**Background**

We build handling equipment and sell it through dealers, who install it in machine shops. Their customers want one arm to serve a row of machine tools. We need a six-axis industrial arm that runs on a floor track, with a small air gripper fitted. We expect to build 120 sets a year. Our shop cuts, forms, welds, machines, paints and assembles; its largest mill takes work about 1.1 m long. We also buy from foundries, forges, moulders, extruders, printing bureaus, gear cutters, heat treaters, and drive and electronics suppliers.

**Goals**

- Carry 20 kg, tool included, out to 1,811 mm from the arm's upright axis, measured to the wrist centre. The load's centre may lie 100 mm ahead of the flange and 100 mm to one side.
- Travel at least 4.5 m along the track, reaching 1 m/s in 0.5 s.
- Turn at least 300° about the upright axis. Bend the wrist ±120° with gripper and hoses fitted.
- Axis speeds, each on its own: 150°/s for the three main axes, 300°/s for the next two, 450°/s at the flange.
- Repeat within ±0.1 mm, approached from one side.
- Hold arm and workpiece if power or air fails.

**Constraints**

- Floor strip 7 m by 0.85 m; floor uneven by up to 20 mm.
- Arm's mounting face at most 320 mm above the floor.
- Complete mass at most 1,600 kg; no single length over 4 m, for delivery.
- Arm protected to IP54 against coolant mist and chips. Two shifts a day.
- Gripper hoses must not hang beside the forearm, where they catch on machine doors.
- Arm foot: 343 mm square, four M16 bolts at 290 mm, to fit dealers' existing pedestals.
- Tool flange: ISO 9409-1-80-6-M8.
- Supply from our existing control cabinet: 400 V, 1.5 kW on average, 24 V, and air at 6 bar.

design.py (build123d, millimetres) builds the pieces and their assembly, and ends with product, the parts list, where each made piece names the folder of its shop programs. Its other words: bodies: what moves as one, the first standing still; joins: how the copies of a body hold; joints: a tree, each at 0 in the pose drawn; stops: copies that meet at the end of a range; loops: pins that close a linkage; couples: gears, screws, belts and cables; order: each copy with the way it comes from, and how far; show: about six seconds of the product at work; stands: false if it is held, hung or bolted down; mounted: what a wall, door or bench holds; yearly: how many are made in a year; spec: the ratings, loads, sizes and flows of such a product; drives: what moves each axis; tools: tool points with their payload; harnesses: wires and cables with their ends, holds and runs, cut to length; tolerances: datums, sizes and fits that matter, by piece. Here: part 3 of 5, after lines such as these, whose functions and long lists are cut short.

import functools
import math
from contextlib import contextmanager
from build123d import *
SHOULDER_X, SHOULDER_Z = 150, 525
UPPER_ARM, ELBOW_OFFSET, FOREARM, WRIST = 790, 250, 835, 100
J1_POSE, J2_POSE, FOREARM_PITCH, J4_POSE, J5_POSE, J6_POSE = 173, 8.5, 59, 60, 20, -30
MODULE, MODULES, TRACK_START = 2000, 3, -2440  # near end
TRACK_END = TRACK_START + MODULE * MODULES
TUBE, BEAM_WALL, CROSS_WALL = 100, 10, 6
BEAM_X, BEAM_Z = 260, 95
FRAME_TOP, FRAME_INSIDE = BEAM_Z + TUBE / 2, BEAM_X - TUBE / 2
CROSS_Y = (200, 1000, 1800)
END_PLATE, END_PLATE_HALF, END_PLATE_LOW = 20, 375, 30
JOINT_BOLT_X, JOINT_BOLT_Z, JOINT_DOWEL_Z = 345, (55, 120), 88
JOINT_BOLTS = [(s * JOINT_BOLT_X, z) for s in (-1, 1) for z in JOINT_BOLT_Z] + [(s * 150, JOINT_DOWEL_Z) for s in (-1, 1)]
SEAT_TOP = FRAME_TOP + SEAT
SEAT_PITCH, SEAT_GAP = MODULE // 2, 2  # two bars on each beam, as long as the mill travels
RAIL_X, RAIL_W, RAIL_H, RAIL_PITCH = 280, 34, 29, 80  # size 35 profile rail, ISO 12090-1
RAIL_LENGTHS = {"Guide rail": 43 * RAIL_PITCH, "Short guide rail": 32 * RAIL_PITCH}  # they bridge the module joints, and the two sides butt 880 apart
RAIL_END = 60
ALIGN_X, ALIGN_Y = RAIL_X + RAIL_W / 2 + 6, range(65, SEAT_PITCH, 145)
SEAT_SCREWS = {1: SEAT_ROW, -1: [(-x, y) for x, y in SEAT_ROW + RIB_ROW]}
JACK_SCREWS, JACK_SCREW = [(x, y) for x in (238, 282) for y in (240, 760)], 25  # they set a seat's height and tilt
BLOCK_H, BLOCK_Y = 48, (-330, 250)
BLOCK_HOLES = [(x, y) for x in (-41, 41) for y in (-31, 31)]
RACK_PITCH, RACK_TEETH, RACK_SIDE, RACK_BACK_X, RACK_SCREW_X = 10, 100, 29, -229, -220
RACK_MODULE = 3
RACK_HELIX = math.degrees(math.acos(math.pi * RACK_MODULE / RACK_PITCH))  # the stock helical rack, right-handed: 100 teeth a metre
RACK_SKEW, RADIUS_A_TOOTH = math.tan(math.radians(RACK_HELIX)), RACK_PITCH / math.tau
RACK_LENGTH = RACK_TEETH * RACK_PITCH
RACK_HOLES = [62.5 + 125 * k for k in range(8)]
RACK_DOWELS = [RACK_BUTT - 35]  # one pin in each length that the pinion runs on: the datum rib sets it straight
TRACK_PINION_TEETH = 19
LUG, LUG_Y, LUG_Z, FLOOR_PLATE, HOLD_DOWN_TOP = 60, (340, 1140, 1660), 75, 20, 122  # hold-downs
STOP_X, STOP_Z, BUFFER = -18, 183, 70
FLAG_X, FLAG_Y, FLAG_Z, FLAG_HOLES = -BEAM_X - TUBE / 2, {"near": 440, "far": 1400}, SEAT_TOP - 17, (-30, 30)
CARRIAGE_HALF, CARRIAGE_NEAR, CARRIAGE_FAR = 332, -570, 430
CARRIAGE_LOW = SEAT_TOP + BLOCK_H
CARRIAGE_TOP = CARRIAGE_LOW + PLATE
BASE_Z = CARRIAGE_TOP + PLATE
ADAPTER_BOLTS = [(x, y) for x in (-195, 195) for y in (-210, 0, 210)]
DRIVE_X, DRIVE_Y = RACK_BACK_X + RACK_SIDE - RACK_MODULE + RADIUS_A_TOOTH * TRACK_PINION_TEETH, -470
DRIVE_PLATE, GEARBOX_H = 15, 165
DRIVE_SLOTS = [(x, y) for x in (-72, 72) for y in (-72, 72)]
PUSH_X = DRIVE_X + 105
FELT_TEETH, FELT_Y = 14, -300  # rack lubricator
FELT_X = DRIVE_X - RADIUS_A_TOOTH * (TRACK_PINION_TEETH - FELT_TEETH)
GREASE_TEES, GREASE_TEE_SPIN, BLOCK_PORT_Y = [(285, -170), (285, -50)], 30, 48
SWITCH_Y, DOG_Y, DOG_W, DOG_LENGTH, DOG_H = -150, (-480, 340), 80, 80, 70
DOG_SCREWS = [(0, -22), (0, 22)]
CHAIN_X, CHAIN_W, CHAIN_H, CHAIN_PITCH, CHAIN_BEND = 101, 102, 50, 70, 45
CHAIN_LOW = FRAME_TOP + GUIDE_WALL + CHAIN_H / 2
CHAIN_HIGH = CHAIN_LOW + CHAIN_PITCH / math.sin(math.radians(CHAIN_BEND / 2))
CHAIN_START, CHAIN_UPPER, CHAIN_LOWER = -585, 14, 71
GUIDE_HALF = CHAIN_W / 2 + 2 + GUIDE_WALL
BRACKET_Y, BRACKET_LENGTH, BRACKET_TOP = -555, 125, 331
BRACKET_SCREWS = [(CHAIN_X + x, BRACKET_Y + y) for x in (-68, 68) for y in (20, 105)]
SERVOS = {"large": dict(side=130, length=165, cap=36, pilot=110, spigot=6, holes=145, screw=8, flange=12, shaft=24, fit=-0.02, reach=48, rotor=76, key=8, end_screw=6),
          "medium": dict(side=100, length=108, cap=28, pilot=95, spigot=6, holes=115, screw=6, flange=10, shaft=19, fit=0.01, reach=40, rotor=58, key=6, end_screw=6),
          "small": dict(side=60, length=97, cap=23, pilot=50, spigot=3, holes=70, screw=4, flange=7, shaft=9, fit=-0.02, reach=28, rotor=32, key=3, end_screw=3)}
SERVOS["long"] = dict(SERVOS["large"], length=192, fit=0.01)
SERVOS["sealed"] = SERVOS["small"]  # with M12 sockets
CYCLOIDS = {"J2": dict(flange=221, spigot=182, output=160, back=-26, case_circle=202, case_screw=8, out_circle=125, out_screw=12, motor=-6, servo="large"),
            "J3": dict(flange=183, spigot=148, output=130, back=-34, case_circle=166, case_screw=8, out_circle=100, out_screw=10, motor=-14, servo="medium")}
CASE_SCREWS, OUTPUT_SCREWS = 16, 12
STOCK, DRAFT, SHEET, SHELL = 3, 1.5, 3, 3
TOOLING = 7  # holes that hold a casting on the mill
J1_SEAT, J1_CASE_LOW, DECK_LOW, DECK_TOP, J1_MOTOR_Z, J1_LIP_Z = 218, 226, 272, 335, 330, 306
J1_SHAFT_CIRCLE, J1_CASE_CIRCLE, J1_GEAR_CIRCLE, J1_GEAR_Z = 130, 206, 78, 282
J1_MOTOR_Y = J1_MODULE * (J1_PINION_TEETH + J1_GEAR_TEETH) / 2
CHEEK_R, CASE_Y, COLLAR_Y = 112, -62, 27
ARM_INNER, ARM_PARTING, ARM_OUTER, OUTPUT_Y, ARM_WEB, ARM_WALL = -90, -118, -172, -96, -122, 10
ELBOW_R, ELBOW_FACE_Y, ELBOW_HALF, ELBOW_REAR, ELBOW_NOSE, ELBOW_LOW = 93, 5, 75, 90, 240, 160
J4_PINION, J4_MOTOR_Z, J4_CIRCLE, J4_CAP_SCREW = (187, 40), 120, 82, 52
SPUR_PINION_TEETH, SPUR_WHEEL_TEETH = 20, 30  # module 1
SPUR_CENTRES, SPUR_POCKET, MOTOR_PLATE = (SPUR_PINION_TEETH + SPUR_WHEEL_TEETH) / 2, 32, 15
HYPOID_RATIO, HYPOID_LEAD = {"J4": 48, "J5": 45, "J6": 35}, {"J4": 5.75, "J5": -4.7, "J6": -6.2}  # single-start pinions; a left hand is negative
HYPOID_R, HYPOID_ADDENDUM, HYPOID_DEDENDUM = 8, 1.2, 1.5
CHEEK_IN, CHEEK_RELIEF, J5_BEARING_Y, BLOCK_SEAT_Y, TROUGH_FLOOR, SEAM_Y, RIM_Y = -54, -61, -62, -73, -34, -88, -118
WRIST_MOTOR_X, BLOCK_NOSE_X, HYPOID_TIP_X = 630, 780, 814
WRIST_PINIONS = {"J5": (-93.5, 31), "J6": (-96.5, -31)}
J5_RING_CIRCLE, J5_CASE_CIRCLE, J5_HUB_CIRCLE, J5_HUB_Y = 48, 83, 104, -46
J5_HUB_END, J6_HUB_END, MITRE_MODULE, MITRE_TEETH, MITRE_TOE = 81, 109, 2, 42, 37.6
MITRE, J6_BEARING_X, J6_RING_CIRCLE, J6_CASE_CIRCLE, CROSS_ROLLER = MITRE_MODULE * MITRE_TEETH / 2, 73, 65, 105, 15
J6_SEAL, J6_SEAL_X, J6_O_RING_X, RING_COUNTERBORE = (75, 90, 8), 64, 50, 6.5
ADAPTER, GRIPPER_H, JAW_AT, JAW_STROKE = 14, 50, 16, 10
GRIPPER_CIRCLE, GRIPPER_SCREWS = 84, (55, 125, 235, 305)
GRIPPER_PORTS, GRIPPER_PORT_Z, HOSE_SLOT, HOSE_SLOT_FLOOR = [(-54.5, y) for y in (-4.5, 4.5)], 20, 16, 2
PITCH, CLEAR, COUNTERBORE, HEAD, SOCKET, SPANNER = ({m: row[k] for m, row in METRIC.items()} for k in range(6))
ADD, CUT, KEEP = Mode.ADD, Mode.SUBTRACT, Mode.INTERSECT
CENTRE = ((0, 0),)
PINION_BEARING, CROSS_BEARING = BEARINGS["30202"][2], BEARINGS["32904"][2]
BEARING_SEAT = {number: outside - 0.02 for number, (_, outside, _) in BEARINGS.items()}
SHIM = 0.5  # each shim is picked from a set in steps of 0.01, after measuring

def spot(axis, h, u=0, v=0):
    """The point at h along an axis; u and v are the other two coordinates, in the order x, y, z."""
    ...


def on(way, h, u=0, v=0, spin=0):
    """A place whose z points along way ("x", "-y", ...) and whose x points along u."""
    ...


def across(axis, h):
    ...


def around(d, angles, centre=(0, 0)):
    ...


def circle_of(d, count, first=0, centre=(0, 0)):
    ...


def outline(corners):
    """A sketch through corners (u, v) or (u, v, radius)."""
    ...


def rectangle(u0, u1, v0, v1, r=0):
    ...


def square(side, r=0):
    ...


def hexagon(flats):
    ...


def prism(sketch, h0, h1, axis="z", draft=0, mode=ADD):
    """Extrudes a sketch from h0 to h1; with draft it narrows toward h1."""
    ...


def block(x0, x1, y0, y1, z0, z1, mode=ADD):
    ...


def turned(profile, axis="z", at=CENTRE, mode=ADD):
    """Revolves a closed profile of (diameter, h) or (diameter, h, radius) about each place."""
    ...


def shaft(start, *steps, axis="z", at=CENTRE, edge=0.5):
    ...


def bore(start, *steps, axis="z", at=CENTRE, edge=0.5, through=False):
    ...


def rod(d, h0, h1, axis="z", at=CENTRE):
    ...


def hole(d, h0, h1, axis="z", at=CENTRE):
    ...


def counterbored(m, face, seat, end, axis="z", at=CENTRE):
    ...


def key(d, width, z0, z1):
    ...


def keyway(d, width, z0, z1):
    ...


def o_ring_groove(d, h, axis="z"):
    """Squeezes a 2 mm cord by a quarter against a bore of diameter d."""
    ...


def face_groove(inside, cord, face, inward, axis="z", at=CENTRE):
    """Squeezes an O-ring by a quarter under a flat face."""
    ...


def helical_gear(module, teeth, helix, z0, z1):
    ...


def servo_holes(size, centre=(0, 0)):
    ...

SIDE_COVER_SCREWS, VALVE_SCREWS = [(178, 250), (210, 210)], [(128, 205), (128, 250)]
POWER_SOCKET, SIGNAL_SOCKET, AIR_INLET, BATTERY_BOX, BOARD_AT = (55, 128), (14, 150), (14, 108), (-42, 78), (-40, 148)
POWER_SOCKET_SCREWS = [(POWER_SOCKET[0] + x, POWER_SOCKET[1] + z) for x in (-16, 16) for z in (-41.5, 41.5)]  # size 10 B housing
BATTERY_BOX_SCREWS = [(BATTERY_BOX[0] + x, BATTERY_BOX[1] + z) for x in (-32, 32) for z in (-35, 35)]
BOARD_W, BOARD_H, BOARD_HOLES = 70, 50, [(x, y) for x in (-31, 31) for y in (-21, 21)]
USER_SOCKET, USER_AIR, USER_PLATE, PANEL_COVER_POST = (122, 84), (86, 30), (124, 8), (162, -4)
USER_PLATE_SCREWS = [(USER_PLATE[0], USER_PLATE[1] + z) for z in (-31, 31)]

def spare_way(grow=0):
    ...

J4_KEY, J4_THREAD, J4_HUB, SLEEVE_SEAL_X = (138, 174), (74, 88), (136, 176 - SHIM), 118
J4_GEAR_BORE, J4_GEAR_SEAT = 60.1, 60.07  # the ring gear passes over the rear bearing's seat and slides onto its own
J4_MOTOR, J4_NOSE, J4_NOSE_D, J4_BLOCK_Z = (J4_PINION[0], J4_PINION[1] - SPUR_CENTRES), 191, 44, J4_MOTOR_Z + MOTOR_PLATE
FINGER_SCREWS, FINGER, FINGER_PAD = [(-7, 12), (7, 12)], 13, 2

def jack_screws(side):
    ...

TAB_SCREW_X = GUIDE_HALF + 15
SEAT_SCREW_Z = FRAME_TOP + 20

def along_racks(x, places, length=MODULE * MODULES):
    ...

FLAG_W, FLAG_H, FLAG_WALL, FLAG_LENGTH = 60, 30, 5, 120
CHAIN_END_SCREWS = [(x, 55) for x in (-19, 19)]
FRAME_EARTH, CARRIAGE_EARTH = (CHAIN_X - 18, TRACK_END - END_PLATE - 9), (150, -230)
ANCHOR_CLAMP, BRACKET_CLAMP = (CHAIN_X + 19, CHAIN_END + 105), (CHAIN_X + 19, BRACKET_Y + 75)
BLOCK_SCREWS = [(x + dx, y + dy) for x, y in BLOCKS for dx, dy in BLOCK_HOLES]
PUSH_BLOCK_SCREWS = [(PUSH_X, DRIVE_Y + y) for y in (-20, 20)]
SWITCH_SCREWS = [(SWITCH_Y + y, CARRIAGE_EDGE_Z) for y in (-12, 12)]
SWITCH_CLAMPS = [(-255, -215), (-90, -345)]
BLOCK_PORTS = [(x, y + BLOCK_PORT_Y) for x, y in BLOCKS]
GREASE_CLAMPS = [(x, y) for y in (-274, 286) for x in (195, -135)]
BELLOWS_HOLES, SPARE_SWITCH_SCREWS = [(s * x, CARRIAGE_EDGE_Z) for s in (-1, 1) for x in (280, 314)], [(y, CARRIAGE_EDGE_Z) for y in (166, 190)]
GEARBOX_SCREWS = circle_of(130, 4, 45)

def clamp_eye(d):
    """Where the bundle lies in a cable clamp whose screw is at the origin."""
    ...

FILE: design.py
def make_grommet():
    with BuildPart() as part:
        turned([(40, -2, 1), (52, -2, 1), (52, 0), (46, 0), (46, SHEET), (52, SHEET), (52, SHEET + 2, 1), (40, SHEET + 2, 1)])
    return part.part


def make_harness_boot():
    """Closes the J1 cable tube round the harness, and turns with it and the turret."""
    with BuildPart() as part:
        turned([(54, 0), (59, 0), (60.5, 2), (60.5, 12), (24, 17), (24, 22), (19, 22), (19, 14), (54, 9)])
    return part.part


def make_blanking_grommet():
    with BuildPart() as part:
        for grow, z0, z1 in ((3, -2, 0), (0, 0, SHEET), (3, SHEET, SHEET + 2)):
            prism(spare_way(grow), z0, z1)
        prism(spare_way(-2), SHEET - 1, SHEET + 2, mode=CUT)
    return part.part


def make_sealing_plug():
    with BuildPart() as part:
        shaft(-7.5, (TOOLING + 0.04, 0), edge=0.3)
    return part.part


def make_cable_seal():
    """Grips the sleeve of the wrist motors' leads; it is slit, and their plugs pass its hole in the casting."""
    with BuildPart() as part:
        turned([(9.5, -13), (26, -13), (30, -10), (28.8, -10), (28.8, 0), (32, 0), (32, 3), (9.5, 3)])
    return part.part


STUD = {3: 3, 5: 7}


def make_post(m, length):
    with BuildPart() as part:
        prism(hexagon(SPANNER[m]), 0, length)
        rod(m, -STUD[m], 0)
        hole(m, length - 2 * m - 1, length)
    return part.part


# ================================================================ bought: motors and gearing, insides
def octagon(flats):
    return outline([(*p, flats / 14) for p in circle_of(flats / math.cos(math.pi / 8), 8, 22.5)])


def servo_sockets(size):
    """Mouth and way out of the power socket and of the encoder socket."""
    s = SERVOS[size]
    if size == "sealed":
        return [((0, -s["side"] / 2 - 5, z), (0, -1, 0)) for z in (-0.8 * s["length"], -s["length"] - s["cap"] / 2)]
    if size == "small":
        return [((0, y, -s["length"] - s["cap"] - 3), (0, 0, -1)) for y in (-11, 11)]
    return [((s["side"] / 2 + 12, 0, -0.55 * s["length"]), (1, 0, 0)), ((0.36 * s["side"] + 8, 0, -s["length"] - s["cap"] / 2 - 3), (1, 0, 0))]


def rotor_steps(s, gap):
    """Shaft, magnet drum and brake disc."""
    d, length = s["shaft"] + 4 + gap / 10, s["length"]
    return [(d, -0.9 * length - gap), (s["rotor"] + gap, -0.86 * length + gap), (d, -0.68 * length - gap), (s["rotor"] + gap, -16 + gap), (d, s["spigot"] + 1)]


def make_servo_stator(size):
    s = SERVOS[size]
    with BuildPart() as part:
        prism(square(s["side"], s["side"] / 12), -s["flange"], 0)
        prism(octagon(s["side"] - 2), -s["length"], -s["flange"])
        shaft(-1, (s["pilot"] - 0.03, s["spigot"]))
        hole(CLEAR[s["screw"]], -s["flange"], 0, at=servo_holes(size))
        if s is not SERVOS["small"]:
            o_ring_groove(s["pilot"], s["spigot"] / 2)
            (x, y, z), _ = servo_sockets(size)[0]
            rod(20, x - 14, x, "x", [(y, z)])
            prism(Pos(y, z) * square(30, 4), x - 14, x - 9, "x")
        if size == "long":  # the capped socket for freeing the brake, low enough to pass a flange screw
            with Locations(Rot(0, 0, 45) * on("x", s["side"] / 2 - 1, 0, -0.77 * s["length"])):
                Box(32, 32, 2)
                Cylinder(10, 3.6)
        if size == "sealed":
            (x, y, z), _ = servo_sockets(size)[0]
            rod(14, y, y + 8, "y", [(x, z)])
        bore(-s["length"], *rotor_steps(s, 1), edge=0)
    return part.part


def make_servo_rotor(size):
    s = SERVOS[size]
    with BuildPart() as part:
        shaft(-s["length"], *rotor_steps(s, 0), (s["shaft"] + s["fit"], s["reach"]), edge=0.3)
        key(s["shaft"], s["key"], s["reach"] * 0.55, s["reach"] - 1)
        hole(s["end_screw"], s["reach"] - 3 * s["end_screw"], s["reach"])
    return part.part


def make_servo_encoder(size):
    s = SERVOS[size]
    end = -s["length"] - s["cap"]
    with BuildPart() as part:
        if size == "sealed":
            prism(octagon(s["side"] - 2), end, -s["length"])
            (x, y, z), _ = servo_sockets(size)[1]
            rod(14, y, y + 8, "y", [(x, z)])
        elif size == "small":
            prism(octagon(s["side"] - 2), end, -s["length"])
            for (x, y, z), _ in servo_sockets(size):
                block(x - 9, x + 9, y - 7, y + 7, z, end)
        else:
            prism(octagon(s["side"]), -s["length"] - 8, -s["length"])
            turned([(0, -s["length"] - 8), (0.8 * s["side"], -s["length"] - 8), (0.68 * s["side"], end, 7), (0, end)])
            (x, y, z), _ = servo_sockets(size)[1]
            rod(14, x - 14, x, "x", [(y, z)])
        hole(s["side"] / 2, end + 4, -s["length"])
    return part.part


O_RING_Y, O_RING, J1_SEAL_Z = CASE_Y + 8, 2.5, DECK_LOW + 2.6
OUTPUT_O_RING = (59, 2)  # in the output's face, between the grease way and the upper arm's screw holes


def make_cycloid_case(joint):
    c = CYCLOIDS[joint]
    with BuildPart() as part:
        shaft(-84, (c["flange"], CASE_Y), (c["spigot"] - 0.04, O_RING_Y - 1.7), (c["spigot"] - 4, O_RING_Y + 1.7), (c["spigot"] - 0.04, c["back"] - 2), axis="y", edge=0)
        bore(-84, (c["output"] + 0.1, -72), (c["output"] - 11.9, -44), (c["output"] + 0.1, c["back"]), axis="y", edge=0)
        counterbored(c["case_screw"], -84, -75, CASE_Y, "y", circle_of(c["case_circle"], CASE_SCREWS))
    return part.part


def make_cycloid_output(joint):
    c = CYCLOIDS[joint]
    with BuildPart() as part:
        shaft(OUTPUT_Y, (c["output"] - 0.04, -72.05), (c["output"] - 12, -43.95), (c["output"] - 0.04, c["back"]), axis="y")
        hole(37, OUTPUT_Y, c["back"], "y")
        face_groove(*OUTPUT_O_RING, OUTPUT_Y, 1, "y")
        hole(c["out_screw"], OUTPUT_Y, OUTPUT_Y + 22, "y", circle_of(c["out_circle"], OUTPUT_SCREWS))
    return part.part

def make_cycloid_input(joint):
    """The input gear, along the motor's shaft."""
    s = SERVOS[CYCLOIDS[joint]["servo"]]
    with BuildPart() as part:
        shaft(10, (36, s["reach"] + 20))
        bore(10, (s["shaft"] + s["fit"] + 0.02, s["reach"]), (CLEAR[6], s["reach"] + 20), edge=0)
        keyway(s["shaft"], s["key"], 10, s["reach"])
    return part.part


TUBE_SEAL_Z = J1_SEAT + 6


def make_j1_reducer_shaft():
    with BuildPart() as part:
        shaft(J1_SEAT, (159.96, 237.95), (148, 262.05), (159.96, 276))
        bore(276, (91, 266), (101, 254), (91, 244), (58.2, J1_SEAT), edge=0)
        hole(62, TUBE_SEAL_Z - 1.7, TUBE_SEAL_Z + 1.7)
        hole(12, J1_SEAT, J1_SEAT + 19, at=circle_of(J1_SHAFT_CIRCLE, 10))
    return part.part


def make_j1_reducer_case():
    with BuildPart() as part:
        shaft(J1_CASE_LOW, (230, DECK_LOW), (179.96, 277))
        o_ring_groove(180, J1_SEAL_Z)
        bore(J1_CASE_LOW, (160.1, 238), (148.1, 262), (160.1, 277), edge=0)
        counterbored(10, J1_CASE_LOW, DECK_LOW - 25, DECK_LOW, at=circle_of(J1_CASE_CIRCLE, 8, 22.5))
    return part.part


def make_j1_reducer_input():
    with BuildPart() as part:
        shaft(244.1, (90.9, 254.05), (100.9, 265.95), (90.9, J1_GEAR_Z), (65.97, J1_GEAR_Z + 6), edge=0.3)
        hole(60, 240, 290)
        hole(5, J1_GEAR_Z - 12, J1_GEAR_Z, at=circle_of(J1_GEAR_CIRCLE, 6))
    return part.part


def hypoid_half(joint, r):
    """Half the thickness of a pinion's tooth at radius r, as an angle about the pinion."""
    return math.pi / 2 - 2 * math.pi * (r - HYPOID_R) * math.tan(math.radians(20)) / abs(HYPOID_LEAD[joint])


def make_hypoid_pinion(joint, nose, tip, toothed):
    """Along the motor's axis, from the motor's face."""
    lead, root, crest, start = HYPOID_LEAD[joint], HYPOID_R - HYPOID_DEDENDUM, HYPOID_R + HYPOID_ADDENDUM, tip - toothed
    flank = lambda r, side: around(2 * r, [side * math.degrees(hypoid_half(joint, r))])[0]
    with BuildSketch(Plane.XY.offset(start).rotated((0, 0, 360 * start / lead % 360))) as section:
        with BuildLine():
            for side in (-1, 1):
                Spline(*[flank(root + (crest - root) * k / 6, side) for k in range(7)])
            ThreePointArc(flank(crest, -1), (crest, 0), flank(crest, 1))
            ThreePointArc(flank(root, -1), (-root, 0), flank(root, 1))
        make_face()
    with BuildPart() as part:
        shaft(7, (8, 18.5), (8.99, SPUR_POCKET + 0.5), (15.01, nose + SHIM), (20, start), edge=0.3)
        add(Solid.extrude_linear_with_rotation(section.sketch.face(), (0, 0, start), (0, 0, toothed), 360 * toothed / lead))
        key(9, 3, 20, 30)
    return part.part


def hypoid_turns(joint):
    """Turns of a pinion for one of its ring gear."""
    pinion = Plane(RING_GEARS[joint].inverse() * pinion_frame(joint))
    return math.copysign(HYPOID_RATIO[joint], -HYPOID_LEAD[joint] * pinion.origin.cross(pinion.z_dir).Z)


def hypoid_teeth(joint, inside, outside, facing):
    """Cuts the gaps that the pinion's tooth sweeps in a ring gear, with room for 0.06 of backlash."""
    pinion = Plane(RING_GEARS[joint].inverse() * pinion_frame(joint))
    foot = pinion.origin - pinion.z_dir * pinion.origin.dot(pinion.z_dir)
    offset = Vector(foot.X, foot.Y)

    def flanks(r, depth):
        angles = []
        for aside in range(-16, 17):
            line = offset * (1 + aside / 4 / offset.length)
            at = line - pinion.z_dir * math.sqrt(max(r * r - line.length ** 2, 0)) + Vector(0, 0, foot.Z - facing * depth)
            seen, down = pinion.to_local_coords(at), pinion.to_local_coords(foot - Vector(0, 0, facing))
            about = math.atan2(down.Y, down.X) + math.atan2(down.X * seen.Y - down.Y * seen.X, down.X * seen.X + down.Y * seen.Y)
            turned_by = [about - 2 * math.pi * seen.Z / HYPOID_LEAD[joint] + s * hypoid_half(joint, math.hypot(seen.X, seen.Y)) for s in (-1, 1)]
            angles += [math.atan2(foot.Y, foot.X) + math.atan2(offset.cross(at).Z, offset.dot(at)) - a / hypoid_turns(joint) for a in turned_by]
        return [Vector(r * math.cos(a), r * math.sin(a), at.Z) for a in (min(angles) - 0.03 / offset.length, max(angles) + 0.03 / offset.length)]

    def section(depth):
        left, right = zip(*[flanks(r, depth) for r in (inside / 2 - 0.4, (inside + outside) / 4, outside / 2 + 0.4)])
        return Wire([Edge.make_three_point_arc(*left), Edge.make_line(left[2], right[2]), Edge.make_three_point_arc(*right[::-1]), Edge.make_line(right[0], left[0])])

    gap = Solid.make_loft([section(HYPOID_R + HYPOID_DEDENDUM), section(HYPOID_R - HYPOID_ADDENDUM - 0.1)], ruled=True)
    with PolarLocations(0, HYPOID_RATIO[joint]):
        add(gap, mode=CUT)


def make_j4_ring_gear():
    crest = J4_PINION[0] - HYPOID_R + HYPOID_ADDENDUM
    with BuildPart() as part:
        turned([(J4_GEAR_BORE, J4_HUB[0]), (78, J4_HUB[0]), (78, 166), (120, 166), (120, crest), (96, crest), (96, J4_HUB[1]), (J4_GEAR_BORE, J4_HUB[1])])
        hypoid_teeth("J4", 96, 120, 1)
        block(-32.3, 32.3, -4, 4, *J4_HUB, CUT)
    return part.part


def make_j5_ring_gear():
    """Its hub carries the cross shaft's outer bearing."""
    seat, crest = CROSS_ROLLER - J5_BEARING_Y + SHIM, -WRIST_PINIONS["J5"][0] - HYPOID_R + HYPOID_ADDENDUM
    with BuildPart() as part:
        turned([(35, seat), (62, seat), (62, seat + 1), (96, seat + 1), (96, crest), (76, crest), (76, crest - 3.2), (57, crest - 3.2), (57, J5_HUB_END + 10), (35, J5_HUB_END + 10)])
        hypoid_teeth("J5", 76, 96, 1)
        bore(J5_HUB_END + 10, (BEARING_SEAT["32904"], J5_HUB_END))
        hole(CLEAR[5], seat, J5_HUB_END + 10, at=circle_of(J5_RING_CIRCLE, 8))
    return part.part


def spline():
    """DIN 5480 20 x 1.25 x 14, a tight flank fit; its flanks are drawn straight"""
    return outline([around(d, [360 * k / 14 + a])[0] for k in range(14) for d, a in ((17.4, -8.5), (19.7, -4), (19.7, 4), (17.4, 8.5))])


def make_j6_ring_gear():
    seat, crest = J5_HUB_END + CROSS_BEARING + SHIM, -WRIST_PINIONS["J6"][0] + HYPOID_R - HYPOID_ADDENDUM
    with BuildPart() as part:
        turned([(0, seat), (28, seat), (36, seat + 5), (36, crest + 3.2), (76, crest + 3.2), (76, crest), (96, crest), (96, 114), (28, 114), (28, J6_HUB_END), (0, J6_HUB_END)])
        hypoid_teeth("J6", 76, 96, -1)
        prism(spline(), seat, J6_HUB_END, mode=CUT)
    return part.part


def mitre_rim():
    """Toe and heel of a mitre gear's blank, as (diameter, h) from the cone's apex."""
    tip, root, toe = MITRE_MODULE / math.sqrt(2), 1.5 * MITRE_MODULE / math.sqrt(2), MITRE_TOE / MITRE
    return [(2 * scale * (MITRE + out), scale * (MITRE - out)) for scale, out in ((toe, -root), (toe, tip), (1, tip), (1, -root))]


def mitre_teeth(first):
    """Cuts straight gaps that run toward the apex; on the back cone they are involute."""
    pitch, pressure, cone = MITRE * math.sqrt(2), math.radians(20), Vector(1, 0, 1).normalized()
    unwound = lambda r: math.tan(a := math.acos(pitch * math.cos(pressure) / r)) - a
    half = lambda r: (math.pi * MITRE_MODULE / 2 + 0.04) / (2 * pitch) - unwound(pitch) + unwound(r)
    flank = lambda r, side: cone * pitch + Vector(cone.X, 0, -cone.Z) * (r * math.cos(half(r)) - pitch) + Vector(0, side * r * math.sin(half(r)))

    def section(scale):
        left, right = ([flank(pitch + h * MITRE_MODULE, side) * scale for h in (-1.25, 0, 1.1)] for side in (-1, 1))
        return Wire([Edge.make_three_point_arc(*left), Edge.make_line(left[2], right[2]), Edge.make_three_point_arc(*right[::-1]), Edge.make_line(right[0], left[0])])

    with PolarLocations(0, MITRE_TEETH, first):
        add(Solid.make_loft([section(0.85), section(1.03)], ruled=True), mode=CUT)


def make_cross_mitre_gear():
    """The cone beside the gear is pressed on (k5). The outer one sets the preload: it slides on (g6), and the end screw clamps it."""
    shoulder, end = -J5_HUB_Y - SHIM, J6_HUB_END - 0.5
    with BuildPart() as part:
        turned([(0, 38), (56, 38), *mitre_rim(), (76, 45), (27, 45), (27, shoulder), (0, shoulder)])
        rod(20.01, shoulder, CROSS_BEARING - J5_HUB_Y)
        shaft(shoulder, (19.99, J5_HUB_END + CROSS_BEARING), edge=0.3)
        mitre_teeth(0)
        prism(spline(), J5_HUB_END, end)
        hole(6, end - 12, end)
    return part.part


def make_hollow_mitre_gear():
    """J6's lip seal runs on its ground hub, and an O-ring in its bore shuts the way along the tool flange."""
    back, hub = J6_BEARING_X - SHIM, J6_SEAL[0]
    with BuildPart() as part:
        turned([(55, 39), *mitre_rim(), (hub, 50), (hub, back - 2), (hub - 2, back), (55, back)])
        hole(58, J6_O_RING_X - 1.35, J6_O_RING_X + 1.35)
        mitre_teeth(180 / MITRE_TEETH - J6_POSE)
        hole(5, J6_BEARING_X - 12, back, at=circle_of(J6_RING_CIRCLE, 6, 15))
    return part.part


def make_gearbox_housing():
    with BuildPart() as part:
        prism(square(115, 10), 0, 16)
        turned([(0, -5), (99.96, -5), (99.96, 0), (112, 0), (112, 75), (0, 75)])
        bore(-5, (40.1, 20), (90, 60), (30.1, 75), edge=0)
        hole(8, 0, 16, at=GEARBOX_SCREWS)
    return part.part


def make_gearbox_adapter():
    with BuildPart() as part:
        loft([across("z", 75) * square(116, 40), across("z", 100) * square(132, 12), across("z", GEARBOX_H) * square(132, 12)], ruled=True)
        bore(GEARBOX_H, (110, GEARBOX_H - 7), (60, 105), (30.1, 75), edge=0)
        hole(8, GEARBOX_H - 18, GEARBOX_H, at=servo_holes("large"))
        hole(20, -70, -56, "y", [(-25, 140)])
    return part.part


PINION_TOP = SEAT_TOP + RACK_SIDE + 1 - CARRIAGE_TOP - DRIVE_PLATE


def make_gearbox_output():
    with BuildPart() as part:
        shaft(PINION_TOP - 28, (24.99, PINION_TOP), (40, 20.1), (88, 59.9))
        key(25, 8, PINION_TOP - 26, PINION_TOP - 2)
        hole(10, PINION_TOP - 28, PINION_TOP - 4)
    return part.part


def make_gearbox_input():
    with BuildPart() as part:
        shaft(60.5, (30, 105.1), (50, GEARBOX_H - 8))
        hole(24, GEARBOX_H - 50, GEARBOX_H)
        keyway(24, 8, GEARBOX_H - 50, GEARBOX_H)
    return part.part


# ================================================================ bought: guides, rack, chain, fittings
def rail_section(gap=0):
    half = RAIL_W / 2 + gap
    side = [(half, -gap), (half, 9), (half - 5, 13), (half - 5, 17 - gap), (half, 21 - gap), (half, RAIL_H - 3 + gap), (half - 3, RAIL_H + gap)]
    return outline(side + [(-x, z) for x, z in side[::-1]])


def make_guide_rail(length):
    with BuildPart() as part:
        prism(rail_section(), 0, length, "y")
        bore(RAIL_H, (14, RAIL_H - 12), (CLEAR[8], 0), at=[(0, y) for y in range(RAIL_END, length, RAIL_PITCH)], edge=0)
    return part.part


def make_rail_cap():
    with BuildPart() as part:
        rod(14.04, -3, 0)
    return part.part


def make_runner_block():
    with BuildPart() as part:
        prism(outline([(-35, 8), (35, 8), (35, 30), (50, 30), (50, BLOCK_H), (-50, BLOCK_H), (-50, 30), (-35, 30)]), -40, 40, "y")
        block(-34, 34, -56, 56, 8, BLOCK_H - 2)
        rod(10, BLOCK_H - 2, BLOCK_H, at=[(0, BLOCK_PORT_Y)])  # top grease port with its O-ring
        hole(3, RAIL_H, BLOCK_H, at=[(0, BLOCK_PORT_Y)])
        prism(rail_section(0.05), -60, 60, "y", mode=CUT)
        hole(10, 30, BLOCK_H, at=BLOCK_HOLES)
    return part.part


def make_aligning_screw():
    with BuildPart() as part:
        shaft(-10, (6, 0), (12, 6))
        prism(hexagon(4), 2, 6, mode=CUT)
    return part.part


def make_rack():
    """Five stock lengths between two half lengths. Each is butted on a toothed gauge and screwed down; only then is its pin hole drilled and reamed into the seat. Drawn as one"""
    slope, m, count = math.tan(math.radians(20)) / math.cos(math.radians(RACK_HELIX)), RACK_MODULE, 2 * MODULES
    tip, root = RACK_PITCH / 4 - m * slope, RACK_PITCH / 4 + 1.25 * m * slope
    teeth = [(RACK_SIDE - depth, (k + 0.5) * RACK_PITCH + y) for k in range(-2, count * RACK_TEETH + 1) for depth, y in ((2.25 * m, -root), (0, -tip), (0, tip), (2.25 * m, root))]
    with BuildPart() as part:
        add(Solid.extrude(outline([(0, teeth[0][1]), *teeth, (0, teeth[-1][1])]).face(), (0, RACK_SKEW * RACK_SIDE, RACK_SIDE)))
        block(-1, RACK_SIDE + 1, 0, count * RACK_LENGTH, -1, RACK_SIDE + 1, KEEP)
        bore(RACK_SIDE, (14, 17), (CLEAR[8], 0), at=along_racks(RACK_SCREW_X - RACK_BACK_X, RACK_HOLES), edge=0)
        hole(8, 0, RACK_SIDE, at=along_racks(RACK_SCREW_X - RACK_BACK_X, RACK_DOWELS))
    return part.part


def make_felt_pinion():
    with BuildPart() as part:
        helical_gear(RACK_MODULE, FELT_TEETH, -RACK_HELIX, -46, -20)
        hole(12.1, -50, 0)
    return part.part


def make_felt_pinion_axle():
    with BuildPart() as part:
        shaft(-49, (18, -46.1), (12, -19.9), (18, 0), (10, 11))
        hole(3, -35, 11)
        hole(3, -7, 7, "x", [(0, -33)])
    return part.part


def make_lubricator():
    with BuildPart() as part:
        turned([(0, -11), (10, -11), (10, 0), (20, 0), (20, 8), (66, 26, 6), (66, 96, 8), (0, 96)])
        hole(3, -11, 10)
    return part.part


def make_grease_tee():
    with BuildPart() as part:
        rod(10, -10, 0)
        prism(hexagon(14), 0, 20)
        rod(9, -20, 20, "x", [(0, 13)])
        rod(7, 20, 30)
        hole(2.5, -20, 20, "x", [(0, 13)])
        hole(2, 13, 30)
    return part.part


def make_grease_elbow():
    with BuildPart() as part:
        rod(6, -7, 0)
        prism(square(10, 1), 0, 14)
        rod(9, 5, 16, "x", [(0, 8)])
        hole(2.5, 0, 16, "x", [(0, 8)])
        hole(3, -7, 10)
    return part.part


def make_levelling_foot():
    with BuildPart() as part:
        turned([(0, 0), (40, 0), (40, 5), (24, 10), (16, 10), (16, 80), (0, 80)])
        prism(hexagon(19), 10, 18)
    return part.part


def make_stud(m, length):
    with BuildPart() as part:
        rod(m, -length, 0)
    return part.part


def make_overtravel_switch():
    with BuildPart() as part:
        prism(rectangle(0, 40, -20, 20, 3), SEAT_TOP + 10, CARRIAGE_TOP + 4)
        rod(12, CARRIAGE_TOP + 4, CARRIAGE_TOP + 14, at=[(20, 0)])
        counterbored(5, 40, 20, 0, "x", [(y - SWITCH_Y, z) for y, z in SWITCH_SCREWS])
    return part.part


CHAIN_LAP, CHAIN_INSIDE, CHAIN_PIN = 44.5, 37.5, 20


def chain_cheek(y, reach, outer):
    """A pair of side plates round the pivot at y."""
    r = CHAIN_H / 2
    for s in (-1, 1):
        x0, x1 = (s * CHAIN_LAP, s * CHAIN_W / 2) if outer else (s * CHAIN_INSIDE, s * (CHAIN_LAP - 0.3))
        rod(CHAIN_H, x0, x1, "x", [(y, 0)])
        prism(rectangle(*sorted((y, y + reach)), -r, r), x0, x1, "x")
        hole(CHAIN_PIN + (0 if outer else 0.3), x0, x1, "x", [(y, 0)])


def make_chain_link():
    r = CHAIN_H / 2
    with BuildPart() as part:
        chain_cheek(0, r + 0.5 - CHAIN_PITCH, True)
        chain_cheek(-CHAIN_PITCH, CHAIN_PITCH - r - 0.5, False)
        block(-CHAIN_W / 2, CHAIN_W / 2, r + 0.5 - CHAIN_PITCH, -r - 0.5, -r, r)
        block(-CHAIN_INSIDE, CHAIN_INSIDE, -CHAIN_PITCH, 0, 4 - r, r - 4, CUT)
    return part.part


def make_chain_pivots():
    with BuildPart() as part:
        for s in (-1, 1):
            rod(CHAIN_PIN + 0.02, s * (CHAIN_INSIDE + 0.5), s * (CHAIN_W / 2 + 0.5), "x")
    return part.part


def make_chain_moving_end():
    with BuildPart() as part:
        chain_cheek(0, 70, False)
        block(-CHAIN_LAP + 0.3, CHAIN_LAP - 0.3, 30, 70, -CHAIN_H / 2, BRACKET_TOP + 3 - CHAIN_HIGH)
        block(-60, 60, 26, 80, -40, BRACKET_TOP - CHAIN_HIGH, CUT)
        hole(CLEAR[6], -30, 0, at=CHAIN_END_SCREWS)
    return part.part


def make_chain_fixed_end():
    with BuildPart() as part:
        chain_cheek(0, 70, True)
        block(-CHAIN_W / 2, CHAIN_W / 2, 30, 70, -CHAIN_H / 2, 3 - CHAIN_H / 2)
        block(-25, 25, 30, 70, FRAME_TOP - CHAIN_LOW, -CHAIN_H / 2)
        hole(CLEAR[6], -30, 0, at=CHAIN_END_SCREWS)
    return part.part


# The socket's frame holds a double module for the motor lines and a single one for the 24 V lines: middle and length along the frame, contact cavity, pitches, and poles in each row
POWER_MODULES = {"motor": dict(at=7.4, length=29.2, cavity=4.6, pitch=(6.4, 6.8), rows=(5, 5, 5, 5)),
                 "control": dict(at=-14.7, length=14.6, cavity=3.3, pitch=(5.2, 4.2), rows=(6, 5, 6))}
POWER_INSERT_HALF, POWER_FRAME_BACK, POWER_INSERT_BACK, POWER_EARTHS = 17, 6, 12, [(0, y) for y in (-27, 27)]


def make_power_socket():
    """Its modules and the frame's two earth terminals are drawn on the wire side only"""
    with BuildPart() as part:
        prism(rectangle(-21.5, 21.5, -46.5, 46.5, 4), 0, 4)
        prism(rectangle(-21.5, 21.5, -36.5, 36.5, 5), 4, 28)
        prism(rectangle(-POWER_INSERT_HALF, POWER_INSERT_HALF, -32, 32, 8), -POWER_FRAME_BACK, 0)
        rod(7, -POWER_INSERT_BACK, -POWER_FRAME_BACK, at=POWER_EARTHS)
        for m in POWER_MODULES.values():
            block(-POWER_INSERT_HALF, POWER_INSERT_HALF, m["at"] - m["length"] / 2, m["at"] + m["length"] / 2, -POWER_INSERT_BACK, -POWER_FRAME_BACK)
            (dx, dy), rows = m["pitch"], m["rows"]
            hole(m["cavity"], -POWER_INSERT_BACK, 0, at=[(dx * (k - (poles - 1) / 2), m["at"] + dy * ((len(rows) - 1) / 2 - row)) for row, poles in enumerate(rows) for k in range(poles)])
        hole(CLEAR[4], 0, 4, at=[(x - POWER_SOCKET[0], z - POWER_SOCKET[1]) for x, z in POWER_SOCKET_SCREWS])
    return part.part


def make_bulkhead(thread, out, passage=0):
    """A round socket or air union that a nut holds in a panel."""
    with BuildPart() as part:
        shaft(-14, (thread, 0), (thread + 6, 4), (thread + 1, out))
        if passage:
            hole(passage, -14, out)
    return part.part


def make_panel_nut(thread):
    with BuildPart() as part:
        prism(hexagon({14: 17, 16: 19, 20: 24}[thread]), 0, 4)
        hole(thread, 0, 4)
    return part.part


CELLS = [(x, y) for x in (-14, 14) for y in (-14, 14)]


def make_battery_box():
    with BuildPart() as part:
        prism(square(60, 10), -46, 0)
        prism(rectangle(-37, 37, -40, 40, 4), 0, 4)
        prism(square(60, 12), 4, 8)
        hole(26.6, -42, 8, at=CELLS)
        hole(4, -6, 8)
        hole(CLEAR[4], 0, 4, at=[(x - BATTERY_BOX[0], z - BATTERY_BOX[1]) for x, z in BATTERY_BOX_SCREWS])
    return part.part


def make_battery_lid():
    with BuildPart() as part:
        prism(square(60, 12), 8, 12)
        hole(CLEAR[4], 8, 12)
    return part.part


def make_cell():
    with BuildPart() as part:
        shaft(-25, (26.2, 23.5), (7, 25), edge=0)
    return part.part


def make_encoder_board():
    """Joins the cabinet's encoder lines and the back-up cells to the six encoders."""
    with BuildPart() as part:
        block(-BOARD_W / 2, BOARD_W / 2, -BOARD_H / 2, BOARD_H / 2, 0, 1.6)
        hole(3.2, 0, 1.6, at=BOARD_HOLES)
    return part.part


def make_spare_port_cover():
    with BuildPart() as part:
        prism(rectangle(-18, 18, -38, 38, 4), 0, 4)
        prism(rectangle(-16, 16, -24, 24, 6), 4, 20, draft=4)
        hole(CLEAR[4], 0, 4, at=[(0, z - USER_PLATE[1]) for _, z in USER_PLATE_SCREWS])
    return part.part


VALVE_X, VALVE_Y = VALVE_SCREWS[0][0], ELBOW_HALF + 10
VALVE_PORTS = (220, 236)  # A and B; the valve's spring feeds B at rest, and B closes the gripper


def make_valve():
    with BuildPart() as part:
        prism(rectangle(VALVE_X - 15, VALVE_X + 15, 196, 260, 2), ELBOW_HALF, ELBOW_HALF + 20, "y")
        rod(10, VALVE_X - 27, VALVE_X - 15, "x", [(VALVE_Y, z) for z in VALVE_PORTS])
        rod(12, 184, 196, at=[(VALVE_X - 6, VALVE_Y)])
        hole(CLEAR[4], ELBOW_HALF, ELBOW_HALF + 20, "y", VALVE_SCREWS)
    return part.part


def make_valve_coil():
    with BuildPart() as part:
        prism(rectangle(VALVE_X + 15, VALVE_X + 33, 200, 240, 2), ELBOW_HALF + 1, ELBOW_HALF + 24, "y")
    return part.part


def jaw_section(gap):
    side = [(14 + gap, -12 - gap), (14 + gap, -6 + gap), (9 + gap, -6 + gap), (9 + gap, 1)]
    return outline(side + [(-x, z) for x, z in side[::-1]])


def make_gripper_body():
    with BuildPart() as part:
        shaft(-2.5, (59.96, 0), (100, GRIPPER_H), edge=1)
        prism(rectangle(-59, -44, -15, 15, 3), GRIPPER_PORT_Z + 9, GRIPPER_H - 2)  # the valve that keeps the grip when the air fails, low enough to pass the cheek
        for s in (-1, 1):
            hole(8, s * 50, s * 43, "y", [(x, 16) for x in (-13, 13)])  # blanked side ports
        for s in (-1, 1):
            prism(Pos(0, GRIPPER_H) * jaw_section(0.05), s * (JAW_AT - 1), s * 52, "y", mode=CUT)
        counterbored(6, GRIPPER_H, 23, 0, at=around(GRIPPER_CIRCLE, GRIPPER_SCREWS))
        rod(8, GRIPPER_PORT_Z, GRIPPER_PORT_Z + 9, at=GRIPPER_PORTS)  # push-in fittings
    return part.part


def make_gripper_jaw():
    with BuildPart() as part:
        prism(jaw_section(0), JAW_AT, 50, "y")
        block(-14, 14, JAW_AT, 50, 1, 20)
        counterbored(5, 50, JAW_AT + 18, JAW_AT, "y", FINGER_SCREWS)
    return part.part


def make_insert():
    with BuildPart() as part:
        turned([(5, -8), (6.04, -8), (6.04, 0), (5, 0)])
    return part.part


# ================================================================ the links' frames
WORLD = Location()
BASE = Pos(0, 0, BASE_Z)
TURRET = BASE * Rot(0, 0, J1_POSE)
J2_AT = TURRET * Pos(SHOULDER_X, 0, SHOULDER_Z)
ARM = J2_AT * Rot(0, J2_POSE, 0)
J3_AT = ARM * Pos(0, 0, UPPER_ARM)
ELBOW = J3_AT * Rot(0, FOREARM_PITCH - J2_POSE, 0)
J4_AT = ELBOW * Pos(0, 0, ELBOW_OFFSET)
FORE = J4_AT * Rot(J4_POSE, 0, 0)
J5_AT = FORE * Pos(FOREARM, 0, 0)
HAND = J5_AT * Rot(0, J5_POSE, 0)
FLANGE = HAND * on("x", 0, spin=J6_POSE)
GRIPPER = FLANGE * Pos(0, 0, WRIST + ADAPTER)
DRIVE = Pos(DRIVE_X, DRIVE_Y, CARRIAGE_TOP + DRIVE_PLATE)
SWITCH = on("z", 0, -CARRIAGE_HALF, SWITCH_Y, 180)
MOTORS = {"track": ("long", DRIVE * on("-z", GEARBOX_H)), "J1": ("large", TURRET * on("-z", J1_MOTOR_Z, 0, J1_MOTOR_Y)),
          "J2": ("large", J2_AT * on("-y", CYCLOIDS["J2"]["motor"], spin=-90)), "J3": ("medium", ELBOW * on("-y", CYCLOIDS["J3"]["motor"], spin=-90)),
          "J4": ("sealed", ELBOW * on("z", J4_MOTOR_Z, *J4_MOTOR, spin=-90)),
          **{joint: ("small", FORE * on("x", WRIST_MOTOR_X, y + SPUR_CENTRES, z)) for joint, (y, z) in WRIST_PINIONS.items()}}
RING_GEARS = {"J4": FORE * on("x", 0), "J5": HAND * on("-y", 0), "J6": HAND * on("-y", 0)}


def pinion_frame(joint):
    return MOTORS[joint][1] * on("z", 0, -SPUR_CENTRES, 0, 180 / SPUR_WHEEL_TEETH)


def encoder_frame(joint):
    """J1's encoder is turned a quarter, so that its plug clears the J2 motor."""
    return MOTORS[joint][1] * Rot(0, 0, -90 * (joint == "J1"))


def point(frame, x=0, y=0, z=0):
    return [round(v, 4) for v in (frame * Pos(x, y, z)).position]


def toward(frame, way):
    """A direction of a frame, given by name ("-y") or by three numbers."""
    local = spot(way[-1], -1 if way[0] == "-" else 1) if isinstance(way, str) else way
    return [round(v, 7) for v in ((frame * Pos(*local)).position - frame.position).normalized()]


# ================================================================ copies, in their order of assembly
PLACES, BODIES, JOINS, ORDER = {}, {"frame": []}, [], []
BENCHES = [ORDER]


def place(piece, body, *spots):
    known = PLACES.setdefault(piece, [])
    names = [f"{piece}-{len(known) + k + 1}" for k in range(len(spots))]
    known.extend(spots)
    BODIES.setdefault(body, []).extend(names)
    return names


def put(names, way, travel, beside=None):
    """beside: where it lands, if it is then slid home."""
    BENCHES[-1].append({"put": names, **({"path": [beside, [travel * v for v in way]]} if beside else {"from": way, "travel": travel})})
    return names


def join(names, others, how):
    # Dowels, seals, caps and clinch nuts are sold oversize, and keys are fitted tight; all are drawn at the nominal size
    JOINS.extend([a, b, how] for a in names for b in others)


def fit(piece, body, *spots, way="z", travel=60, **joins):
    """Places copies and puts them in from the way named, in the first copy's own frame."""
    names = put(place(piece, body, *spots), toward(spots[0], way), travel)
    for how, others in joins.items():
        join(names, others, how)
    return names


LOCKED, BUTTON, LOCKED_BUTTON = "Screw with thread lock", "Button screw", "Button screw with thread lock"


def screws(m, length, body, frame, way, h, at=CENTRE, kind="Screw"):
    return fit(f"{kind} M{m}x{length}", body, *[frame * on(way, h, u, v) for u, v in at], travel=length + 2)


def clinch_nuts(m, sheet, body, frame, way, h, at):
    fit(f"Clinch nut M{m}", body, *[frame * on(way, h, u, v) for u, v in at], travel=6, press=sheet)


SEALED_AGAINST = {"carriage": "Cable tube-1", "turret": "Turret-1", "elbow": "Elbow housing-1", "forearm": "J4 sleeve-1", "flange": "Tool flange-1"}


def o_ring(inside, body, at, cord=2):
    """It lies in a groove and is pressed, 0.5 all round, into the bore or onto the tube that it seals."""
    fit(f"O-ring {inside}x{cord}", body, at, travel=130 if cord > 2 else 60, press=[SEALED_AGAINST[body]])


def bearing(number, outer_body, inner_body, at, way, housing=(), travel=30):
    outer, inner = place(f"Bearing {number} outer ring", outer_body, at), place(f"Bearing {number} inner ring", inner_body, at)
    put(outer + inner, toward(at, way), travel)
    join(outer, housing, "press")
    return inner


@contextmanager
def bench(name, way, travel, beside=None):
    """What is fitted inside is built aside, and then goes in as one."""
    BENCHES.append([])
    yield
    ORDER.append({"group": name, "steps": BENCHES.pop()})
    put(["@" + name], way, travel, beside)


HOLDS = {}


def cable_clamp(hold, d, body, at, lift=0):
    if lift:
        fit(f"Spacer {lift}", body, at, travel=20)
    seat = at * Pos(0, 0, lift)
    (name,) = fit(f"Cable clamp {d}", body, seat, travel=20)
    screws(6, max(10 + lift, 16) if lift else 10, body, seat, "z", 3)
    HOLDS[hold] = {"by": name, "at": point(seat, *clamp_eye(d)), "along": toward(seat, "x")}


def earth_screw(body, at, length=10):
    """Its toothed washer bites through the paint."""
    fit("Earth washer", body, at, travel=10)
    screws(6, length, body, at, "z", 1.4, kind="Earth screw")


def servo(joint, body):
    size, at = MOTORS[joint]
    name = joint.capitalize()
    rotor = place(f"{name} motor rotor", f"{joint} rotor", at)
    put(place(f"{name} motor stator", body, at) + rotor + place(f"{name} encoder", body, encoder_frame(joint)), toward(at, "-z"), 60)
    return rotor


def sealed_servo(joint, body):
    size, at = MOTORS[joint]
    servo(joint, body)
    o_ring(SERVOS[size]["pilot"] - 3, body, at * Pos(0, 0, SERVOS[size]["spigot"] / 2))


def motor_pinion(joint, piece, washer, screw):
    """On the motor's key, drawn against the shaft's shoulder by an end screw."""
    size, at = MOTORS[joint]
    body, m, shaft_end = f"{joint} rotor", SERVOS[size]["end_screw"], at * Pos(0, 0, SERVOS[size]["reach"])
    fit(piece, body, shaft_end * on("-z", 0), way="-z")
    fit(f"Retaining washer M{m}", body, shaft_end)
    screws(m, screw, body, shaft_end, "z", washer, kind=LOCKED_BUTTON)


def servo_screws(joint, body, kind="Screw"):
    size, at = MOTORS[joint]
    s = SERVOS[size]
    screws(s["screw"], {8: 25, 6: 20, 4: 16}[s["screw"]], body, at, "-z", -s["flange"], servo_holes(size), kind)


UP = [0, 0, 1]


def weld_module(k):
    at = Pos(0, TRACK_START + k * MODULE, 0)
    crosses = fit("Cross member", "frame", *[at * Pos(0, y, BEAM_Z) for y in CROSS_Y], travel=120)
    beams = [fit(beam, "frame", at * Pos(s * BEAM_X, 0, BEAM_Z), way=(s, 0, 0), weld=crosses)[0] for s, beam in ((-1, "Rack beam"), (1, "Beam"))]
    plates = [fit("End plate", "frame", at * on("z", 0, 0, y, spin), way="-y", weld=beams)[0] for y, spin in ((0, 0), (MODULE, 180))]
    for s, beam in zip((-1, 1), beams):
        fit("Foot lug", "frame", *[at * on("z", LUG_Z, s * FRAME_INSIDE, y, 90 + 90 * s) for y in LUG_Y], way="x", travel=20, weld=[beam])
    if k == MODULES - 1:
        fit("Chain anchor", "frame", WORLD, weld=[crosses[-1], plates[-1]])


def bed_seats(k, side):
    """On their jack screws the seats are brought into one plane and line, by level and alignment laser, and the second side parallel by a gauge bar.
    When the bed has set, the jack screws are eased and the seats screwed tight."""
    at, (kind, beam) = Pos(0, TRACK_START + k * MODULE, 0), {-1: ("Rack", "Rack beam"), 1: ("Rail", "Beam")}[side]
    spots = [at * Pos(0, y, 0) for y in range(0, MODULE, SEAT_PITCH)]
    seats = []
    for n, seat in enumerate(spots):
        with bench(f"{kind.lower()} seat {len(spots) * k + n + 1}", UP, 60):
            seats += fit(f"{kind} seat", "frame", seat)
            screws(8, JACK_SCREW, "frame", seat, "z", FRAME_TOP + JACK_SCREW, jack_screws(side), "Set screw")
        screws(8, 30, "frame", seat, "z", SEAT_SCREW_Z, SEAT_SCREWS[side])
    bed = place(f"{kind} seat bed", "frame", at * Pos(side * BEAM_X, 0, FRAME_TOP))
    ORDER.append({"put": bed, "in_place": "poured"})
    join(bed, [f"{beam}-{k + 1}", *seats], "glue")


def through_bolts(y, way, at):
    s = -1 if way == "-y" else 1
    screws(16, 60, "frame", WORLD, way, y + s * END_PLATE, at)
    fit("Nut M16", "frame", *[on("y" if s < 0 else "-y", y - s * END_PLATE, x, z) for x, z in at], travel=22)

def lay_track():
    starts = [TRACK_START + k * MODULE for k in range(MODULES)]
    feet = [(s * BEAM_X, start + y) for start in starts for y in CROSS_Y for s in (-1, 1)]
    studs = [(s * (FRAME_INSIDE - LUG / 2), start + y) for start in starts for y in LUG_Y for s in (-1, 1)]
    level = lambda z, places, way="z": [on(way, z, x, y) for x, y in places]
    for k, start in enumerate(starts):
        if k:
            fit("Dowel 12x36", "frame", *[on("y", start - 18, s * JOINT_BOLT_X, JOINT_DOWEL_Z) for s in (-1, 1)], press=[f"End plate-{2 * k}"])
        with bench(f"module {k + 1}", [0, 1, 0], 100):
            weld_module(k)
        if k:
            through_bolts(start, "y", JOINT_BOLTS)
    # The feet level the frame from 10 mm down to 15 mm up; each lug is then locked between two nuts on its stud
    fit("Nut M16", "frame", *level(BEAM_Z - TUBE / 2, feet, "-z"), travel=20)
    fit("Levelling foot", "frame", *level(0, feet), way="-z")
    for way, z in (("-z", LUG_Z - 10), ("z", LUG_Z + 10)):
        fit("Hold-down washer", "frame", *level(z, studs, way), travel=20)
        fit("Nut M16", "frame", *[at * Pos(0, 0, 6) for at in level(z, studs, way)], travel=20)
    fit("Stud M16x120", "frame", *level(HOLD_DOWN_TOP, studs), travel=120)
    fit("Thin nut M16", "frame", *level(FLOOR_PLATE, studs), way="-z")
    fit("Floor plate", "frame", *level(0, studs), way="-z")
    for s in (-1, 1):
        for k in range(MODULES):
            bed_seats(k, s)
    for s in (-1, 1):
        at = Pos(s * RAIL_X, TRACK_START, SEAT_TOP)
        for piece, length in list(RAIL_LENGTHS.items())[::s]:
            rail, holes = fit(piece, "frame", at), range(RAIL_END, length, RAIL_PITCH)
            screws(8, 30, "frame", at, "z", RAIL_H - 12, [(0, y) for y in holes])
            fit("Rail cap", "frame", *[at * Pos(0, y, RAIL_H) for y in holes], press=rail)
            at = at * Pos(0, length, 0)
        fit("Aligning screw", "frame", *[Pos(s * ALIGN_X, start + y, SEAT_TOP) for start in range(TRACK_START, TRACK_END, SEAT_PITCH) for y in ALIGN_Y])
    rack = fit("Rack", "frame", Pos(RACK_BACK_X, TRACK_START, SEAT_TOP))
    screws(8, 30, "frame", Pos(0, TRACK_START, SEAT_TOP), "z", 17, along_racks(RACK_SCREW_X, RACK_HOLES))
    fit("Dowel 8x40", "frame", *[Pos(x, TRACK_START + y, SEAT_TOP - 12) for x, y in along_racks(RACK_SCREW_X, RACK_DOWELS)], press=rack)
    for k, start in enumerate(starts):
        for s, side in ((-1, "left"), (1, "right")):
            at = on("z", FRAME_TOP, CHAIN_X + s * GUIDE_HALF, start + MODULE / 2, 90 + 90 * s)
            with bench(f"{side} guide {k + 1}", UP, 100):
                guide = fit("Chain guide", "frame", at)
                fit("Guide tab", "frame", *[at * Pos(0, y - MODULE / 2, 0) for y in CROSS_Y], way="-x", weld=guide)
            screws(6, 10, "frame", at, "z", SHEET, [(GUIDE_HALF - TAB_SCREW_X, y - MODULE / 2) for y in CROSS_Y])
    for y in (starts[0] + FLAG_Y["near"], starts[-1] + FLAG_Y["far"]):
        fit("Switch flag", "frame", on("-z", SEAT_TOP, FLAG_X, y, 180), way="x")
        screws(6, 16, "frame", WORLD, "-x", FLAG_X - FLAG_WALL, [(y + dy, FLAG_Z) for dy in FLAG_HOLES])


def rack_spin(y, z, teeth):
    """How far a pinion at y, with its lower face at z, is turned to mesh with the rack."""
    ahead = (y - TRACK_START - RACK_SKEW * (z - SEAT_TOP)) % RACK_PITCH - RACK_PITCH / 2 * (teeth % 2)
    return math.degrees(ahead / (RADIUS_A_TOOTH * teeth))


def build_carriage():
    for y in BLOCK_Y[::-1]:
        fit("Runner block", "carriage", *[Pos(s * RAIL_X, y, SEAT_TOP) for s in (-1, 1)], way="-y", travel=y - TRACK_START + 80)
    for y, s in ((TRACK_START, -1), (TRACK_END, 1)):
        fit("Stop plate", "frame", Pos(0, y + s * END_PLATE / 2, 0), way=(0, s, 0))
        through_bolts(y, "y" if s > 0 else "-y", JOINT_BOLTS[4:])
        fit("Track buffer", "frame", on("-y" if s > 0 else "y", y, STOP_X, STOP_Z))
    with bench("carriage", UP, 150):
        fit("Carriage plate", "carriage", WORLD)
        for dog in (on("-z", CARRIAGE_LOW, STOP_X, y) for y in DOG_Y):
            fit("Stop dog", "carriage", dog)
            screws(12, 70, "carriage", dog, "z", 50, DOG_SCREWS)
        felt = Pos(FELT_X, FELT_Y, CARRIAGE_LOW)
        put(place("Felt pinion axle", "carriage", felt) + place("Felt pinion", "felt pinion", felt * Rot(0, 0, rack_spin(FELT_Y, CARRIAGE_LOW - 46, FELT_TEETH))), [0, 0, -1], 60)
    screws(10, 30, "carriage", WORLD, "z", CARRIAGE_TOP - 11, BLOCK_SCREWS)
    with bench("track drive", UP, 150, [2.1 * RACK_MODULE, 0, 0]):
        output = DRIVE * Rot(0, 0, rack_spin(DRIVE_Y, SEAT_TOP + 1, TRACK_PINION_TEETH))
        hub = place("Gearbox input", "track rotor", DRIVE)
        put(place("Gearbox housing", "carriage", DRIVE) + place("Gearbox adapter", "carriage", DRIVE) + place("Gearbox output", "track pinion", output) + hub, UP, 60)
        fit("Drive plate", "carriage", DRIVE * Pos(0, 0, -DRIVE_PLATE), way="-z", travel=120)
        screws(8, 20, "carriage", DRIVE, "-z", 8.5 - DRIVE_PLATE, GEARBOX_SCREWS)
        fit("Track pinion", "track pinion", output * Pos(0, 0, PINION_TOP - 29), way="-z")
        fit("Pinion washer", "track pinion", output * on("-z", PINION_TOP - 29))
        screws(10, 25, "track pinion", output, "-z", PINION_TOP - 36, kind=LOCKED)
    fit("Washer M10", "carriage", *[DRIVE * Pos(x, y, 0) for x, y in DRIVE_SLOTS], travel=20)
    screws(10, 40, "carriage", DRIVE, "z", 2, DRIVE_SLOTS)
    fit("Push block", "carriage", Pos(PUSH_X, DRIVE_Y, CARRIAGE_TOP))
    screws(8, 30, "carriage", WORLD, "z", CARRIAGE_TOP + 20, PUSH_BLOCK_SCREWS)
    fit("Nut M8", "carriage", on("x", PUSH_X + 10, DRIVE_Y, CARRIAGE_TOP + 10))
    fit("Bolt M8x40", "carriage", on("x", DRIVE_X + 88 + 40, DRIVE_Y, CARRIAGE_TOP + 10))
    join(servo("track", "carriage"), hub, "clamp")
    servo_screws("track", "carriage")
    fit("Lubricator", "carriage", Pos(FELT_X, FELT_Y, CARRIAGE_TOP))
    fit("Grease tee", "carriage", *[on("z", CARRIAGE_TOP, x, y, GREASE_TEE_SPIN) for x, y in GREASE_TEES])
    fit("Grease elbow", "carriage", *[on("z", CARRIAGE_TOP, x, y, spin) for (x, y), spin in zip(BLOCK_PORTS, (15, 0, 60, -90))])  # each tee feeds two blocks through these
    for k, at in enumerate(GREASE_CLAMPS):
        cable_clamp(f"grease {k + 1}", 4, "carriage", on("z", CARRIAGE_TOP, *at))
    screws(6, 10, "carriage", WORLD, "x", CARRIAGE_HALF, SPARE_SWITCH_SCREWS)
    fit("Overtravel switch", "carriage", SWITCH, way="x")
    screws(5, 30, "carriage", WORLD, "-x", -CARRIAGE_HALF - 20, SWITCH_SCREWS)
    fit("Adapter plate", "carriage", WORLD)
    screws(16, 45, "carriage", WORLD, "z", BASE_Z, ADAPTER_BOLTS)
    with bench("chain bracket", UP, 60):
        bracket = fit("Chain bracket", "carriage", WORLD)
        clinch_nuts(6, bracket, "carriage", WORLD, "-z", BRACKET_TOP - SHEET, [(CHAIN_X + x, CHAIN_START + y) for x, y in CHAIN_END_SCREWS] + [BRACKET_CLAMP])
    for body, z, at in (("frame", FRAME_TOP, FRAME_EARTH), ("carriage", BASE_Z, CARRIAGE_EARTH)):
        earth_screw(body, Pos(*at, z))
    screws(8, 20, "carriage", WORLD, "z", CARRIAGE_TOP + SHEET, BRACKET_SCREWS)
    for k, (x, y) in enumerate(SWITCH_CLAMPS):
        cable_clamp(f"switch {k + 1}", 5, "carriage", on("z", CARRIAGE_TOP, x, y, (90, 180)[k]))


CHAIN_LINKS = range(CHAIN_UPPER + 4 + CHAIN_LOWER)
CHAIN_HINGES = range(46)  # the links beyond these are hinged too, but the bend never reaches them, so they lie as one body


def chain_turn(k, pitches=0):
    """The angle at pivot k when the carriage has run so many pitches; a link passes through the bend for every two."""
    half = math.radians(CHAIN_BEND / 2)
    entry = math.degrees(math.asin(math.tan(half / 2) / 2)) / CHAIN_BEND
    bend = (entry, 1 - entry, 1, 1, 1 - entry, entry) if pitches % 2 else (0.5, 1, 1, 1, 0.5)
    return dict(enumerate(bend)).get(k - CHAIN_UPPER - pitches // 2, 0) * CHAIN_BEND


CHAIN_PIVOTS = [Pos(CHAIN_X, CHAIN_START, CHAIN_HIGH)]
for pivot in range(1, len(CHAIN_LINKS) + 1):
    CHAIN_PIVOTS.append(CHAIN_PIVOTS[-1] * Pos(0, -CHAIN_PITCH, 0) * Rot(chain_turn(pivot), 0, 0))


def chain_body(k):
    return f"chain {min(k, CHAIN_HINGES[-1]) + 1}" if k >= 0 else "carriage"
